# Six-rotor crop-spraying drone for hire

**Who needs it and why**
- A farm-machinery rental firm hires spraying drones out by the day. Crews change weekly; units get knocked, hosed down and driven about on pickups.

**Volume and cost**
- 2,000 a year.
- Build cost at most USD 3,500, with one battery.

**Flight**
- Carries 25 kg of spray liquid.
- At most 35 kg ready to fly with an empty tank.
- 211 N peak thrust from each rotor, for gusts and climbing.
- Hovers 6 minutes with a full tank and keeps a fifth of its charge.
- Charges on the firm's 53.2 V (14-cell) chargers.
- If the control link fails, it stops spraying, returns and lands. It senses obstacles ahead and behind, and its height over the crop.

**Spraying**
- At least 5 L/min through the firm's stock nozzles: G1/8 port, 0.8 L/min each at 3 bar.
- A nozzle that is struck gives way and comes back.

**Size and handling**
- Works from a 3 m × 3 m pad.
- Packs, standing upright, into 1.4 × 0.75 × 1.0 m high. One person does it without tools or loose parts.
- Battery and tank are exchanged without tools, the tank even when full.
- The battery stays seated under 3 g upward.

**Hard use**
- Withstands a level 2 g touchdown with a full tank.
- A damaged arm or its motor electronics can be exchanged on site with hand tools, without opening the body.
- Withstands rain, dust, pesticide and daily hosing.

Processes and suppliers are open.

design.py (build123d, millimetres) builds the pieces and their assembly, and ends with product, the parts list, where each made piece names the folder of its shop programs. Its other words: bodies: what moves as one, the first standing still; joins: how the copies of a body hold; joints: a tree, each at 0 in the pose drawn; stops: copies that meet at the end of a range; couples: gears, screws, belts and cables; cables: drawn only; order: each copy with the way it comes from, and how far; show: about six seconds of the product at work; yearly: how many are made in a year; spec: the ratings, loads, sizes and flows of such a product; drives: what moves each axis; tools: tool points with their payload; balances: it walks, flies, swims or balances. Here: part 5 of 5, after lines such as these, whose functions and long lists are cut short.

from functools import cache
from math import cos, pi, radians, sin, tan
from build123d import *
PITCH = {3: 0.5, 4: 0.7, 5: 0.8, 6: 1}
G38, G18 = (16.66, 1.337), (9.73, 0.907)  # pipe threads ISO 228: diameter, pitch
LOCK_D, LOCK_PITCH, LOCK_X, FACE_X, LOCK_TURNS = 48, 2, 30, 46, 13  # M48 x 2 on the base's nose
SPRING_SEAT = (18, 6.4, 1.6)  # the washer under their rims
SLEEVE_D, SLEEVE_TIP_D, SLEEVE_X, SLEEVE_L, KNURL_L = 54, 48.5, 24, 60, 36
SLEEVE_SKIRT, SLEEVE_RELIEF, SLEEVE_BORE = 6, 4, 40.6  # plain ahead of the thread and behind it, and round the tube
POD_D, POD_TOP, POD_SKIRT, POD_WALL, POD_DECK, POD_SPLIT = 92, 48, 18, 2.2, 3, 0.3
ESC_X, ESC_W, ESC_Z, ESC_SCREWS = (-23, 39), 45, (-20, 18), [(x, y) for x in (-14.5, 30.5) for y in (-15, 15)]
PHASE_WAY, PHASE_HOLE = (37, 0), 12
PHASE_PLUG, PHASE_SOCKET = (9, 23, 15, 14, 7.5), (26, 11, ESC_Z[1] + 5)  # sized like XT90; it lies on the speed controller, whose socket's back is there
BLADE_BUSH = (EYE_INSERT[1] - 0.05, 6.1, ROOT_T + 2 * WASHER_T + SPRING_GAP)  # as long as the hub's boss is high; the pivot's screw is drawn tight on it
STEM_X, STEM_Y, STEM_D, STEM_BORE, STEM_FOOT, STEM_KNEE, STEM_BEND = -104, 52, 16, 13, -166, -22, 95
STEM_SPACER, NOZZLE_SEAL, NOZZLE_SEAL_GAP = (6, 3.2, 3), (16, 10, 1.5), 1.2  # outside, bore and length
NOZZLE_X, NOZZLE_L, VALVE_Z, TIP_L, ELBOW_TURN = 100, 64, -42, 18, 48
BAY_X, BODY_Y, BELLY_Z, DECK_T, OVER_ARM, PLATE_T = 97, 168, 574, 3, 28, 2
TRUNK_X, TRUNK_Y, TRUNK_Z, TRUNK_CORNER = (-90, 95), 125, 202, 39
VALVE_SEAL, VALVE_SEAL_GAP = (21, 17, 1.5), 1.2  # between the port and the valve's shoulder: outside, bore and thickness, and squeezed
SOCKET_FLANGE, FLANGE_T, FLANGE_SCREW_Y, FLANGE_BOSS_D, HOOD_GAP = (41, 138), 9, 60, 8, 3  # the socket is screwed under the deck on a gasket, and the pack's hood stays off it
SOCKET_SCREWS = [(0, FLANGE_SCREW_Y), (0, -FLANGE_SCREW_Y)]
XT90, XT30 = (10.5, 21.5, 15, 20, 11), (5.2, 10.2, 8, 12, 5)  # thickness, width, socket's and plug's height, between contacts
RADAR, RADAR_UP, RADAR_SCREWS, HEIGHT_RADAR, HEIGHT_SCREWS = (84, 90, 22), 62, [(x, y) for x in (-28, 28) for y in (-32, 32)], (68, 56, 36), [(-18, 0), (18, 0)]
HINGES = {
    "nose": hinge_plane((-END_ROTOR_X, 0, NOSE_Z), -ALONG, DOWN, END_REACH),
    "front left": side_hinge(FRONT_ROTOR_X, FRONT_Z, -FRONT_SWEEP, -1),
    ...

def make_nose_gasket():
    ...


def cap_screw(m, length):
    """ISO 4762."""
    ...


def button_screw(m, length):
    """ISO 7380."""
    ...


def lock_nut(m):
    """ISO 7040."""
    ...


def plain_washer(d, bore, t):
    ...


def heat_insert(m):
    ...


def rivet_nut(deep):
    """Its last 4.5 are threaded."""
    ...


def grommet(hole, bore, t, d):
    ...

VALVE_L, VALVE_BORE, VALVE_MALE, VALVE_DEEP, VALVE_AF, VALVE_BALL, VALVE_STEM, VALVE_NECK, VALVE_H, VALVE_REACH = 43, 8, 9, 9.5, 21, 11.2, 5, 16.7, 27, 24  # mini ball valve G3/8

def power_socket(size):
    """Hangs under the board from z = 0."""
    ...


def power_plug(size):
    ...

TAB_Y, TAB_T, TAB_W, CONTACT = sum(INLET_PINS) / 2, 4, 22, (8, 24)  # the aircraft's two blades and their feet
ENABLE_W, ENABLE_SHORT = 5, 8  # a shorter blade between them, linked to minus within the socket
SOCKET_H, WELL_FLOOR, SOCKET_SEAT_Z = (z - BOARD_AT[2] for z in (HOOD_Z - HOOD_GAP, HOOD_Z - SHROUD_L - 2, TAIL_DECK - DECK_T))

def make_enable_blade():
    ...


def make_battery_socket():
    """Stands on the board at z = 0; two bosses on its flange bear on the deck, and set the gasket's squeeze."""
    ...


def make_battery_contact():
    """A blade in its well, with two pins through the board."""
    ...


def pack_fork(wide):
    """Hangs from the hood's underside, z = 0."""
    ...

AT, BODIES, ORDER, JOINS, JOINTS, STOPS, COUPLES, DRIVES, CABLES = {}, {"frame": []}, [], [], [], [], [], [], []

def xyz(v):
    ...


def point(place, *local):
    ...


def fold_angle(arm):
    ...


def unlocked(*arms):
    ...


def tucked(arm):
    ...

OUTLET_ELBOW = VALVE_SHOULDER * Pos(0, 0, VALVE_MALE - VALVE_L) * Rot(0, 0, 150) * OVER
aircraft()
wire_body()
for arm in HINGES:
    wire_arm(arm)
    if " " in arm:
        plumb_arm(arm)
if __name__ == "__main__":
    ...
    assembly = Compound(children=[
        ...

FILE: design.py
        *[place * pack_fork(TAB_W) for place in AT["Pack contact"]],  # Pack contact
        *[place * pack_fork(ENABLE_W) for place in AT["Enable contact"]],  # Enable contact
        *[place * make_battery_socket() for place in AT["Battery socket"]],  # Battery socket
        *[place * make_battery_contact() for place in AT["Battery contact"]],  # Battery contact
        *[place * make_enable_blade() for place in AT["Enable blade"]],  # Enable blade
        *[place * power_socket(XT90) for place in AT["XT90 socket"]],  # XT90 socket
        *[place * power_plug(XT90) for place in AT["XT90 plug"]],  # XT90 plug
        *[place * power_plug(XT90) for place in AT["Arm plug"]],  # Arm plug
        *[place * power_plug(PHASE_PLUG) for place in AT["Phase plug"]],  # Phase plug
        *[place * power_socket(XT30) for place in AT["XT30 socket"]],  # XT30 socket
        *[place * power_plug(XT30) for place in AT["XT30 plug"]],  # XT30 plug
        *[place * grommet(20, 14, DECK_T, 24) for place in AT["Deck grommet"]],  # Deck grommet
        *[place * grommet(16, 12, PLATE_T, 21) for place in AT["Plate grommet"]],  # Plate grommet
        *[place * rivet_nut(10) for place in AT["Rivet nut"]],  # Rivet nut
        *[place * rivet_nut(10.5) for place in AT["Rail nut"]],  # Rail nut
        *[place * make_nose_gasket() for place in AT["Nose gasket"]],  # Nose gasket
        *[place * plain_washer(*BLADE_BUSH) for place in AT["Blade bush"]],  # Blade bush
        *[place * plain_washer(*STEM_SPACER) for place in AT["Stem spacer"]],  # Stem spacer
        *[place * plain_washer(*NOZZLE_SEAL) for place in AT["Nozzle seal"]],  # Nozzle seal
        *[place * plain_washer(*VALVE_SEAL) for place in AT["Valve seal"]],  # Valve seal
        *[place * grommet(PHASE_HOLE, 9, POD_DECK, 16) for place in AT["Motor grommet"]],  # Motor grommet
        *[place * button_screw(3, 8) for place in AT["Button screw M3x8"]],  # Button screw M3x8
        *[place * button_screw(4, 10) for place in AT["Button screw M4x10"]],  # Button screw M4x10
        *[place * button_screw(5, 10) for place in AT["Button screw M5x10"]],  # Button screw M5x10
        *[place * button_screw(5, 40) for place in AT["Button screw M5x40"]],  # Button screw M5x40
        *[place * button_screw(5, 45) for place in AT["Button screw M5x45"]],  # Button screw M5x45
        *[place * button_screw(6, 30) for place in AT["Button screw M6x30"]],  # Button screw M6x30
        *[place * cap_screw(3, 14) for place in AT["Cap screw M3x14"]],  # Cap screw M3x14
        *[place * cap_screw(3, 20) for place in AT["Cap screw M3x20"]],  # Cap screw M3x20
        *[place * cap_screw(3, 35) for place in AT["Cap screw M3x35"]],  # Cap screw M3x35
        *[place * cap_screw(3, 45) for place in AT["Cap screw M3x45"]],  # Cap screw M3x45
        *[place * cap_screw(4, 14) for place in AT["Cap screw M4x14"]],  # Cap screw M4x14
        *[place * cap_screw(4, 16) for place in AT["Cap screw M4x16"]],  # Cap screw M4x16
        *[place * cap_screw(4, 20) for place in AT["Cap screw M4x20"]],  # Cap screw M4x20
        *[place * cap_screw(4, 30) for place in AT["Cap screw M4x30"]],  # Cap screw M4x30
        *[place * cap_screw(5, 65) for place in AT["Cap screw M5x65"]],  # Cap screw M5x65
        *[place * cap_screw(6, 45) for place in AT["Cap screw M6x45"]],  # Cap screw M6x45
        *[place * heat_insert(3) for place in AT["Insert M3"]],  # Insert M3
        *[place * heat_insert(4) for place in AT["Insert M4"]],  # Insert M4
        *[place * heat_insert(5) for place in AT["Insert M5"]],  # Insert M5
        *[place * lock_nut(3) for place in AT["Lock nut M3"]],  # Lock nut M3
        *[place * lock_nut(5) for place in AT["Lock nut M5"]],  # Lock nut M5
        *[place * lock_nut(6) for place in AT["Lock nut M6"]],  # Lock nut M6
        *[place * plain_washer(9, 3.2, 0.8) for place in AT["Washer M3"]],  # Washer M3
        *[place * plain_washer(*SPRING_SEAT) for place in AT["Washer M6"]],  # Washer M6
    ])


def thread(male, size, start, end):
    return {"male": male, "d": size[0], "pitch": size[1], "from": xyz(start), "to": xyz(end)}


def tapped(m, places, depth):
    return [thread(False, (m, PITCH[m]), (x, y, 0), (x, y, depth)) for x, y in places]


def made(folder, material, finish, **more):
    return {"folder": folder, "material": material, "finish": finish, **more}


def unit(name, material, finish, grams, **more):
    return {"bought": name, "material": material, "finish": finish, "grams": grams, **more}


def spin(angle):
    return {f"{arm} rotor": angle for arm in HINGES}


def folding(*ends):
    return {f"{arm} fold": fold_angle(arm) for arm in HINGES if arm.split()[0] in ends}


def tucking(end):
    return tucked(f"{end} left") | tucked(f"{end} right")


def rear_stems(angle):
    return {f"rear {side} stem": angle for side in ("left", "right")}


def standard(name):
    return {"bought": name, "material": "stainless steel 304", "finish": STEEL}


NYLON, GREY, PAINT, ANODISED, STEEL = "#1e1e1e plastic", "#9a9a9a plastic", "black paint", "black anodised", "stainless steel"
LOCK_THREAD = thread(True, (LOCK_D, LOCK_PITCH), (LOCK_X, 0, 0), (FACE_X, 0, 0))
MOTOR = "frameless outrunner motor 9616, 105 rpm/V, 14S 61 V, 100 A peak"
NOZZLE = "spray nozzle with anti-drip valve and flat-fan tip 110-02, G1/8"  # 0.8 L/min at 3 bar, 6.3 from all eight
BATTERY = "plug-in lithium battery 14S 53.2 V 22 Ah 25 C with protection board, thermistor, switch, shrouded sprung contacts with an enable input, and two sprung latches"
SOCKET = "flanged two-pole blade socket with drained wells and an enable blade, for a board, 300 A, 600 A for 5 s"
BALL_VALVE = "mini ball valve G3/8, male to female, T handle, 15 bar"

product = {
    "name": "Six-rotor crop sprayer",
    "yearly": 2000,
    "pieces": {
        "Nose frame": made("nose_frame", "PA6-GF30", NYLON),
        "Tail frame": made("tail_frame", "PA6-GF30", NYLON),
        "Nose cover": made("nose_cover", "ASA", GREY),
        "Tail cover": made("tail_cover", "ASA", GREY),
        "Side rail": made("side_rail", "aluminium 6061-T6", ANODISED),
        "Nose belly plate": made("nose_plate", "aluminium 5052-H32", ANODISED),
        "Tail belly plate": made("tail_plate", "aluminium 5052-H32", ANODISED),
        "Battery cradle": made("battery_cradle", "aluminium 5052-H32", "grey anodised"),
        "Low arm clip": made("low_clip", "PA6-GF30", NYLON),
        "High arm clip": made("high_clip", "PA6-GF30", NYLON),
        "Tank": made("tank", "HDPE", "#f2f2f2 plastic"),
        "Filler cap": made("filler_cap", "PP", NYLON),
        "Outlet cap": made("outlet_cap", "PP", NYLON),
        "Filler seal": made("filler_seal", "rubber EPDM", "black rubber"),
        "Outlet seal": made("outlet_seal", "rubber EPDM", "black rubber"),
        "Side hinge base": made("side_hinge_base", "aluminium A380", PAINT, threads=[LOCK_THREAD]),
        "End hinge base": made("end_hinge_base", "aluminium A380", PAINT, threads=[LOCK_THREAD]),
        "Root fitting": made("root_fitting", "aluminium 6061-T6", PAINT),
        "Lock sleeve": made("lock_sleeve", "aluminium 6061-T6", ANODISED, threads=[thread(False, (LOCK_D, LOCK_PITCH), (0, 0, SLEEVE_SKIRT), (0, 0, FACE_X - SLEEVE_X))]),
        "Arm band": made("arm_band", "rubber EPDM", "black rubber"),
        "Motor mount": made("motor_mount", "aluminium A380", PAINT),
        "Mount cover": made("mount_cover", "aluminium A380", PAINT),
        "Lamp lens": made("lamp_lens", "PC", "clear"),
        "Stator hub": made("stator_hub", "aluminium 6061-T6", "aluminium"),
        "Motor shaft": made("motor_shaft", "stainless steel 303", "stainless steel"),
        "Bell": made("bell", "aluminium A380", PAINT),
        "Propeller hub": made("propeller_hub", "aluminium 6061-T6", ANODISED),
        "Hub plate": made("hub_plate", "aluminium 5052-H32", ANODISED),
        "CCW blade": made("ccw_blade", "PA6-GF30", NYLON),
        "CW blade": made("cw_blade", "PA6-GF30", NYLON),
        "Stem clamp": made("stem_clamp", "PA6-GF30", NYLON),
        "Stem root": made("stem_root", "silicone", "black rubber"),
        "Stem anchor": made("stem_anchor", "aluminium 6061-T6", ANODISED),
        "Stem tube": made("stem_tube", "aluminium 6061-T6", ANODISED),
        "Nozzle yoke": made("nozzle_yoke", "PA6-GF30", NYLON),
        "Leg socket": made("leg_socket", "aluminium A380", PAINT),
        "Leg": made("leg", "aluminium 6061-T6", ANODISED),
        "Skid": made("skid", "aluminium 6061-T6", ANODISED),
        "Brace": made("brace", "aluminium 6061-T6", ANODISED),
        "Skid foam": made("skid_foam", "foam", "black foam"),
        "Skid tee": made("skid_tee", "PA6-GF30", NYLON),
        "Brace clamp A": made("brace_clamp_a", "PA6-GF30", NYLON),
        "Brace clamp B": made("brace_clamp_b", "PA6-GF30", NYLON),
        "Radar saddle": made("radar_saddle", "PA6-GF30", NYLON),
        "Radar bracket": made("radar_bracket", "aluminium 5052-H32", ANODISED),
        "Damping pad": made("damping_pad", "foam", "grey foam"),
        "Distribution board": made("distribution_board", "FR4", "black"),
        "Leg shim": made("leg_shim", "aluminium 5052-H32", ANODISED),
        "Hinge pillar": made("hinge_pillar", "aluminium 6061-T6", ANODISED),
        "Rail sleeve": made("rail_sleeve", "aluminium 6061-T6", ANODISED),
        "Clamp bar": made("clamp_bar", "stainless steel 304", STEEL),
        "Blade insert": made("blade_insert", "aluminium 6061-T6", ANODISED),
        "Socket gasket": made("socket_gasket", "foam", "black foam"),  # closed-cell EPDM sponge
        "Long arm tube": unit("carbon fibre tube 40 x 37, supplied cut to 628, drilled and slotted", "carbon fibre", "#1c1c1e plastic", 177),
        "Short arm tube": unit("carbon fibre tube 40 x 37, supplied cut to 409 and drilled", "carbon fibre", "#1c1c1e plastic", 115),
        "Pivot bush": unit("sintered bronze bush 6 x 10 x 20", "sintered bronze", "bronze", 6.6),
        "Blind rivet": unit("steel blind rivet 4.8 x 8, dome, stainless, grip 2 to 4", "stainless steel 304", STEEL, 2, set=True),
        "Brake washer": unit("ground phenolic friction washer 6.2 x 20 x 1, friction 0.35, thickness within 0.01", "phenolic laminate", "brown plastic", 0.4),
        "Brake spring": unit("disc spring DIN 2093 A, 14 x 7.2 x 0.8, 797 N, stainless", "stainless spring steel 301", STEEL, 0.7, flexible=True),
        "Stem pin": unit("slotted spring pin ISO 8752 3 x 16, stainless", "stainless spring steel 301", STEEL, 0.5),
        "Limiter": unit("flanged compression limiter for M5, 8 x 24.5, flange 14 x 1.5, aluminium 2024", "aluminium", ANODISED, 2.4),
        "Sleeve ring": {"bought": "ORING 40x2"},
        "Stator": unit(MOTOR, "electrical steel and copper", "copper", 470),
        "Magnet ring": unit(MOTOR, "steel and neodymium", PAINT, 155),
        "Bearing inner ring": {"bought": "BEARING 6901"},
        "Bearing outer ring": {"bought": "BEARING 6901"},
        "Circlip": unit("shaft circlip DIN 471 12 x 1, groove 11.5 x 1.1, stainless", "stainless spring steel 301", STEEL, 0.5, flexible=True),
        "Motor controller": unit("potted FOC speed controller on an aluminium base, with sealed sockets, 14S 61 V, 120 A, 150 A for 3 s", "aluminium and resin", ANODISED, 170, threads=[thread(False, (3, PITCH[3]), (x, y, ESC_Z[0]), (x, y, ESC_Z[0] + 7)) for x, y in ESC_SCREWS]),
        "Thermal pad": unit("thermal gap pad 62 x 45 x 0.5, 3 W/mK", "silicone", "grey rubber", 4),
        "Lamp module": unit("round LED module 5 V 1 W", "FR4", "white plastic", 4),
        "Blade washer": unit("polymer thrust washer 10.2 x 22 x 1, thickness within 0.03", "acetal", NYLON, 0.4),
        "Disc spring": unit("disc spring DIN 2093 C, 20 x 10.2 x 0.5, 254 N, stainless", "stainless spring steel 301", STEEL, 0.9, flexible=True),
        "Nozzle": unit(NOZZLE, "acetal", NYLON, 28, threads=[thread(False, G18, (0, 0, 0), (0, 0, -8))]),
        "Nozzle tip": unit(NOZZLE, "acetal", "#b4b4b4 plastic", 5),
        "Elbow 8": unit("push-in elbow G1/8 with long thread and O-ring, 8 mm tube, swivelling, 10 bar", "PBT", NYLON, 14, threads=[thread(True, G18, (0, 0, 0), (0, 0, -11))]),
        "Elbow 12": unit("push-in elbow G3/8 with O-ring, 12 mm tube, swivelling, 10 bar", "PBT", NYLON, 40, threads=[thread(True, G38, (0, 0, 0), (0, 0, -8))]),
        "Hose tee": unit("push-in tee, 8 mm tube, 10 bar", "PBT", NYLON, 13),
        "Pump": unit("brushless diaphragm pump with driver, 44 to 61 V 60 W, 5 L/min, 3.5 bar", "PA6-GF30", NYLON, 390),
        "Flow meter": unit("turbine flow meter with two outlets, 5 V, 0.5 to 12 L/min", "acetal", NYLON, 85),
        "Tank valve": unit(BALL_VALVE, "brass", "nickel", 68, threads=[thread(True, G38, (-VALVE_L / 2, 0, 0), (VALVE_MALE - VALVE_L / 2, 0, 0)), thread(False, G38, (VALVE_L / 2, 0, 0), (VALVE_L / 2 - VALVE_DEEP, 0, 0))]),
        "Valve handle": unit(BALL_VALVE, "aluminium", PAINT, 7),
        "Strainer": unit("tank strainer, 50 mesh", "PP", "white plastic", 4),
        "Cap vent": unit("snap-in tank breather valve with a tether tab, for a 12 mm hole", "rubber EPDM", "black rubber", 9),
        "Tank strap": unit("half of a 25 mm polyester strap, with its half of a metal side-release buckle and an end plate for M4, 1 kN", "polyester", NYLON, 50, flexible=True),
        "Antenna": unit("helical GNSS antenna on a mast, 3.3 V", "ASA", NYLON, 45, threads=[thread(True, (5, PITCH[5]), (0, 0, 0), (0, 0, -7))]),
        "Obstacle radar": unit("24 GHz obstacle radar, CAN, 12 V 2 W", "PC", NYLON, 120, threads=tapped(3, RADAR_SCREWS, 8)),
        "Height radar": unit("24 GHz terrain radar, CAN, 12 V 2 W", "PC", NYLON, 95, threads=tapped(3, HEIGHT_SCREWS, -8)),
        "Flight controller": unit("agricultural flight controller with a free motor mixer, which returns and lands on link loss, 5 V 5 W", "aluminium", "dark grey paint", 87),
        "Signal plug": unit("keyed six-pole signal plug, 3 A", "PA6 and brass", NYLON, 0.6),
        "Compass": unit("self-adhesive three-axis compass module, CAN, 5 V", "ABS", NYLON, 9),
        "Power module": unit("fused power module, 14S 61 V in, 5 V 3 A and 12 V 2 A out", "aluminium", "dark grey paint", 45),
        "Radio receiver": unit("2.4 GHz control and telemetry receiver with a link-loss flag, 5 V 1 W", "ABS", NYLON, 20),
        "Positioning receiver": unit("dual-antenna RTK receiver, 5 V 2 W", "aluminium", "dark grey paint", 60),
        "Status lamp": unit("self-adhesive LED status lamp with a keyed socket, 5 V 1 W", "PC", "#e6e6e6 plastic", 6),
        "Battery": unit(BATTERY, "PC-ABS", "#969696 plastic", 7850),
        "Battery handle": unit(BATTERY, "PC-ABS", NYLON, 40),
        "Battery latch": unit(BATTERY, "PA6-GF30", NYLON, 20),
        "Battery display": unit(BATTERY, "PC", NYLON, 4),
        "Pack contact": unit(BATTERY, "copper", "copper", 19),
        "Enable contact": unit(BATTERY, "copper", "copper", 4),
        "Battery socket": unit(SOCKET, "PA6-GF30 V0", NYLON, 95, threads=[thread(False, (4, PITCH[4]), (x, y, SOCKET_SEAT_Z), (x, y, SOCKET_SEAT_Z - FLANGE_T)) for x, y in SOCKET_SCREWS]),
        "Battery contact": unit(SOCKET, "copper", "copper", 75),
        "Enable blade": unit(SOCKET, "copper", "copper", 4),
        "XT90 socket": unit("XT90 board socket, 90 A", "PA6 and brass", "yellow plastic", 7),
        "XT90 plug": unit("XT90 cable plug, 90 A", "PA6 and brass", "yellow plastic", 9),
        "Arm plug": unit("XT90 cable plug with shrouded socket contacts, 90 A", "PA6 and brass", "yellow plastic", 8),
        "Phase plug": unit("keyed three-pole motor plug with 4.5 mm contacts, 60 A, 120 A for 10 s", "PA6 and brass", "yellow plastic", 9),
        "XT30 socket": unit("XT30 board socket, 30 A", "PA6 and brass", "yellow plastic", 1),
        "XT30 plug": unit("XT30 cable plug, 30 A", "PA6 and brass", "yellow plastic", 1.5),
        "Deck grommet": unit("rubber grommet for a 20 mm hole, 20 x 14, 3 mm panel", "rubber", "black rubber", 2.2, flexible=True),
        "Plate grommet": unit("rubber grommet for a 16 mm hole, 16 x 12, 2 mm panel", "rubber", "black rubber", 1.5, flexible=True),
        "Rivet nut": unit("blind rivet nut M4, flat head, sheet 1.5-3.5, stainless", "stainless steel 304", STEEL, 1.4, threads=[thread(False, (4, PITCH[4]), (0, 0, -5.5), (0, 0, -10))]),
        "Rail nut": unit("blind rivet nut M4, flat head, long, sheet 3-4.5, stainless", "stainless steel 304", STEEL, 1.5, threads=[thread(False, (4, PITCH[4]), (0, 0, -6), (0, 0, -10.5))]),
        "Nose gasket": unit("self-adhesive EPDM sponge strip 3 x 3, 1.1 m", "foam", "black foam", 2),
        "Blade bush": unit("ground stainless spacer sleeve 6.1 x 10 e8 x 19.8, length within 0.05", "stainless steel 304", STEEL, 7.6),
        "Stem spacer": unit("aluminium round spacer M3 x 3, plain, outside 6", "aluminium", "aluminium", 0.2),
        "Nozzle seal": unit("flat EPDM washer 10 x 16 x 1.5, for G1/8", "rubber EPDM", "black rubber", 0.2),
        "Valve seal": unit("flat EPDM washer 17 x 21 x 1.5, for G3/8", "rubber EPDM", "black rubber", 0.2),
        "Motor grommet": unit("rubber grommet for a 12 mm hole, 12 x 9, 3 mm panel", "rubber", "black rubber", 0.7, flexible=True),
        "Button screw M3x8": standard("ISO7380 M3x8"),
        "Button screw M4x10": standard("ISO7380 M4x10"),
        "Button screw M5x10": standard("ISO7380 M5x10"),
        "Button screw M5x40": standard("ISO7380 M5x40"),
        "Button screw M5x45": standard("ISO7380 M5x45"),
        "Button screw M6x30": standard("ISO7380 M6x30"),
        "Cap screw M3x14": standard("ISO4762 M3x14"),
        "Cap screw M3x20": standard("ISO4762 M3x20"),
        "Cap screw M3x35": standard("ISO4762 M3x35"),
        "Cap screw M3x45": standard("ISO4762 M3x45"),
        "Cap screw M4x14": standard("ISO4762 M4x14"),
        "Cap screw M4x16": standard("ISO4762 M4x16"),
        "Cap screw M4x20": standard("ISO4762 M4x20"),
        "Cap screw M4x30": standard("ISO4762 M4x30"),
        "Cap screw M5x65": standard("ISO4762 M5x65"),
        "Cap screw M6x45": standard("ISO4762 M6x45"),
        "Insert M3": {"bought": "INSERT M3x6"},
        "Insert M4": {"bought": "INSERT M4x8"},
        "Insert M5": {"bought": "INSERT M5x8"},
        "Lock nut M3": standard("ISO10511 M3"),
        "Lock nut M5": standard("ISO7040 M5"),
        "Lock nut M6": standard("ISO7040 M6"),
        "Washer M3": unit("large washer ISO7093 M3, 9 x 0.8, stainless", "stainless steel 304", STEEL, 0.35),
        "Washer M6": unit("large washer ISO7093 M6, 18 x 1.6, stainless", "stainless steel 304", STEEL, 2.8),
    },
    "bodies": BODIES,
    "joins": JOINS,  # every screw that has no lock nut carries a locking patch; these are not listed
    "joints": JOINTS,
    "stops": STOPS,
    "couples": COUPLES,
    "drives": DRIVES,
    # Supply: the battery, 53.2 V (61 V full), 150 A in a loaded hover and 510 A for seconds, goes through its blade socket to the distribution board.
    # The battery's output is on only while its enable contact is closed, which is the last to make and the first to break; out of the aircraft it is dead.
    # 53.2 V, 6 x 25 A in a hover, 85 A at peak thrust: a red and a black 10 AWG lead through each arm to its speed controller, with an XT90 plug at each end.
    # From a keyed plug on that, three 12 AWG phases, 43 A in a hover and 100 A at most, go in a loop and through a grommet to the stator.
    # 53.2 V, 2 x 1.2 A to the pumps, whose drivers are built in, and 0.8 A to the power module: a 3 A fuse on the board, an XT30 plug and a twin lead each.
    # 5 V 3 A and 12 V 2 A: from the power module through the flight controller, in the cores of its leads, to receivers, lamps and flow meter (5 V) and radars (12 V).
    # Every signal lead ends in a keyed plug on the flight controller; those to the speed controllers and the status lamp have one at their other end too.
    # Commands: one grey lead with a 1100 to 1940 us pulse to each speed controller and pump; each arm's lamp is plugged into its speed controller.
    # Sensors: flow meter by pulses, radars on one CAN chain, the compass on another, two antennas by coaxial leads to the positioning receiver.
    # Mixer, loaded into the flight controller in place of a stock one; each row moves its own axis only. For nose, front left, rear left, tail, rear right, front right:
    #   thrust 1, 1, 1, 1, 1, 1; roll right 0, 1, 1, 0, -1, -1; nose up 0.75, 0.25, -0.27, -0.72, -1, 0.99; yaw left 0.29, 0.49, -0.48, -0.3, 1, -0.99.
    # Fail-safe: when the link is lost the pumps stop and the aircraft hovers; after 3 s it flies home by RTK at its set height and lands by the height radar.
    #   A low battery does the same; without a position, or with the battery near empty, it lands where it is. No fail-safe stops a motor in the air.
    # Stop: the motors disarm once it has landed, or by the pilot's guarded emergency switch; the battery's own switch cuts all rails. The rotors have no brakes or encoders.
    "cables": CABLES,
    "order": ORDER,
    "balances": True,
    "tools": [{"on": "Tank-1", "at": [0, 0, 520], "payload_kg": 25}],  # the tank holds 28 L to the brim
    "show": [{"light": True, "seconds": 0.3}, {"move": spin(2880), "seconds": 3, "steady": True}, {"move": unlocked(*HINGES) | tucked("nose") | tucked("tail") | tucking("rear") | rear_stems(STEM_BEND), "seconds": 0.8},
             {"move": folding("nose", "tail", "rear"), "seconds": 1.2}, {"move": folding("front") | tucking("front"), "seconds": 1.2}, {"move": rear_stems(0), "seconds": 0.5}],
    "spec": {
        "grams": 30400,  # frame 9660, tank 1620, power units 8700, battery 7940, and an estimated 2500 for spray gear and avionics
        "size": [None, None, 885],
        "volts": 53.2,
        "loads": [*({"on": f"Motor mount-{k + 1}", "newtons": 211, "way": [0, 0, 1]} for k in range(len(HINGES))),  # peak thrust
                  {"on": "Battery-1", "newtons": 240, "way": [0, 0, 1]},  # 3 g on its latches
                  {"in": "Tank-1", "bar": 0.07}, {"in": "Filler cap-1", "bar": 0.02}],  # the tank is vented, and bears only its head of water
        "flows": [{"of": "water", "bar": 0.07, "in": [40, 0, TRUNK_Z + 60], "out": xyz(point(OUTLET_ELBOW, 20, 0, 18)), "open": {"tank valve": 0}, "shut": {"tank valve": 90}, "bore": 8},
                  {"of": "water", "bar": 3, "in": xyz(point(AT["Elbow 8"][0], 15, 0, 15)), "out": xyz(point(AT["Nozzle tip"][0], 0, 0, 2 - TIP_L)), "bore": 1}],
    },
}
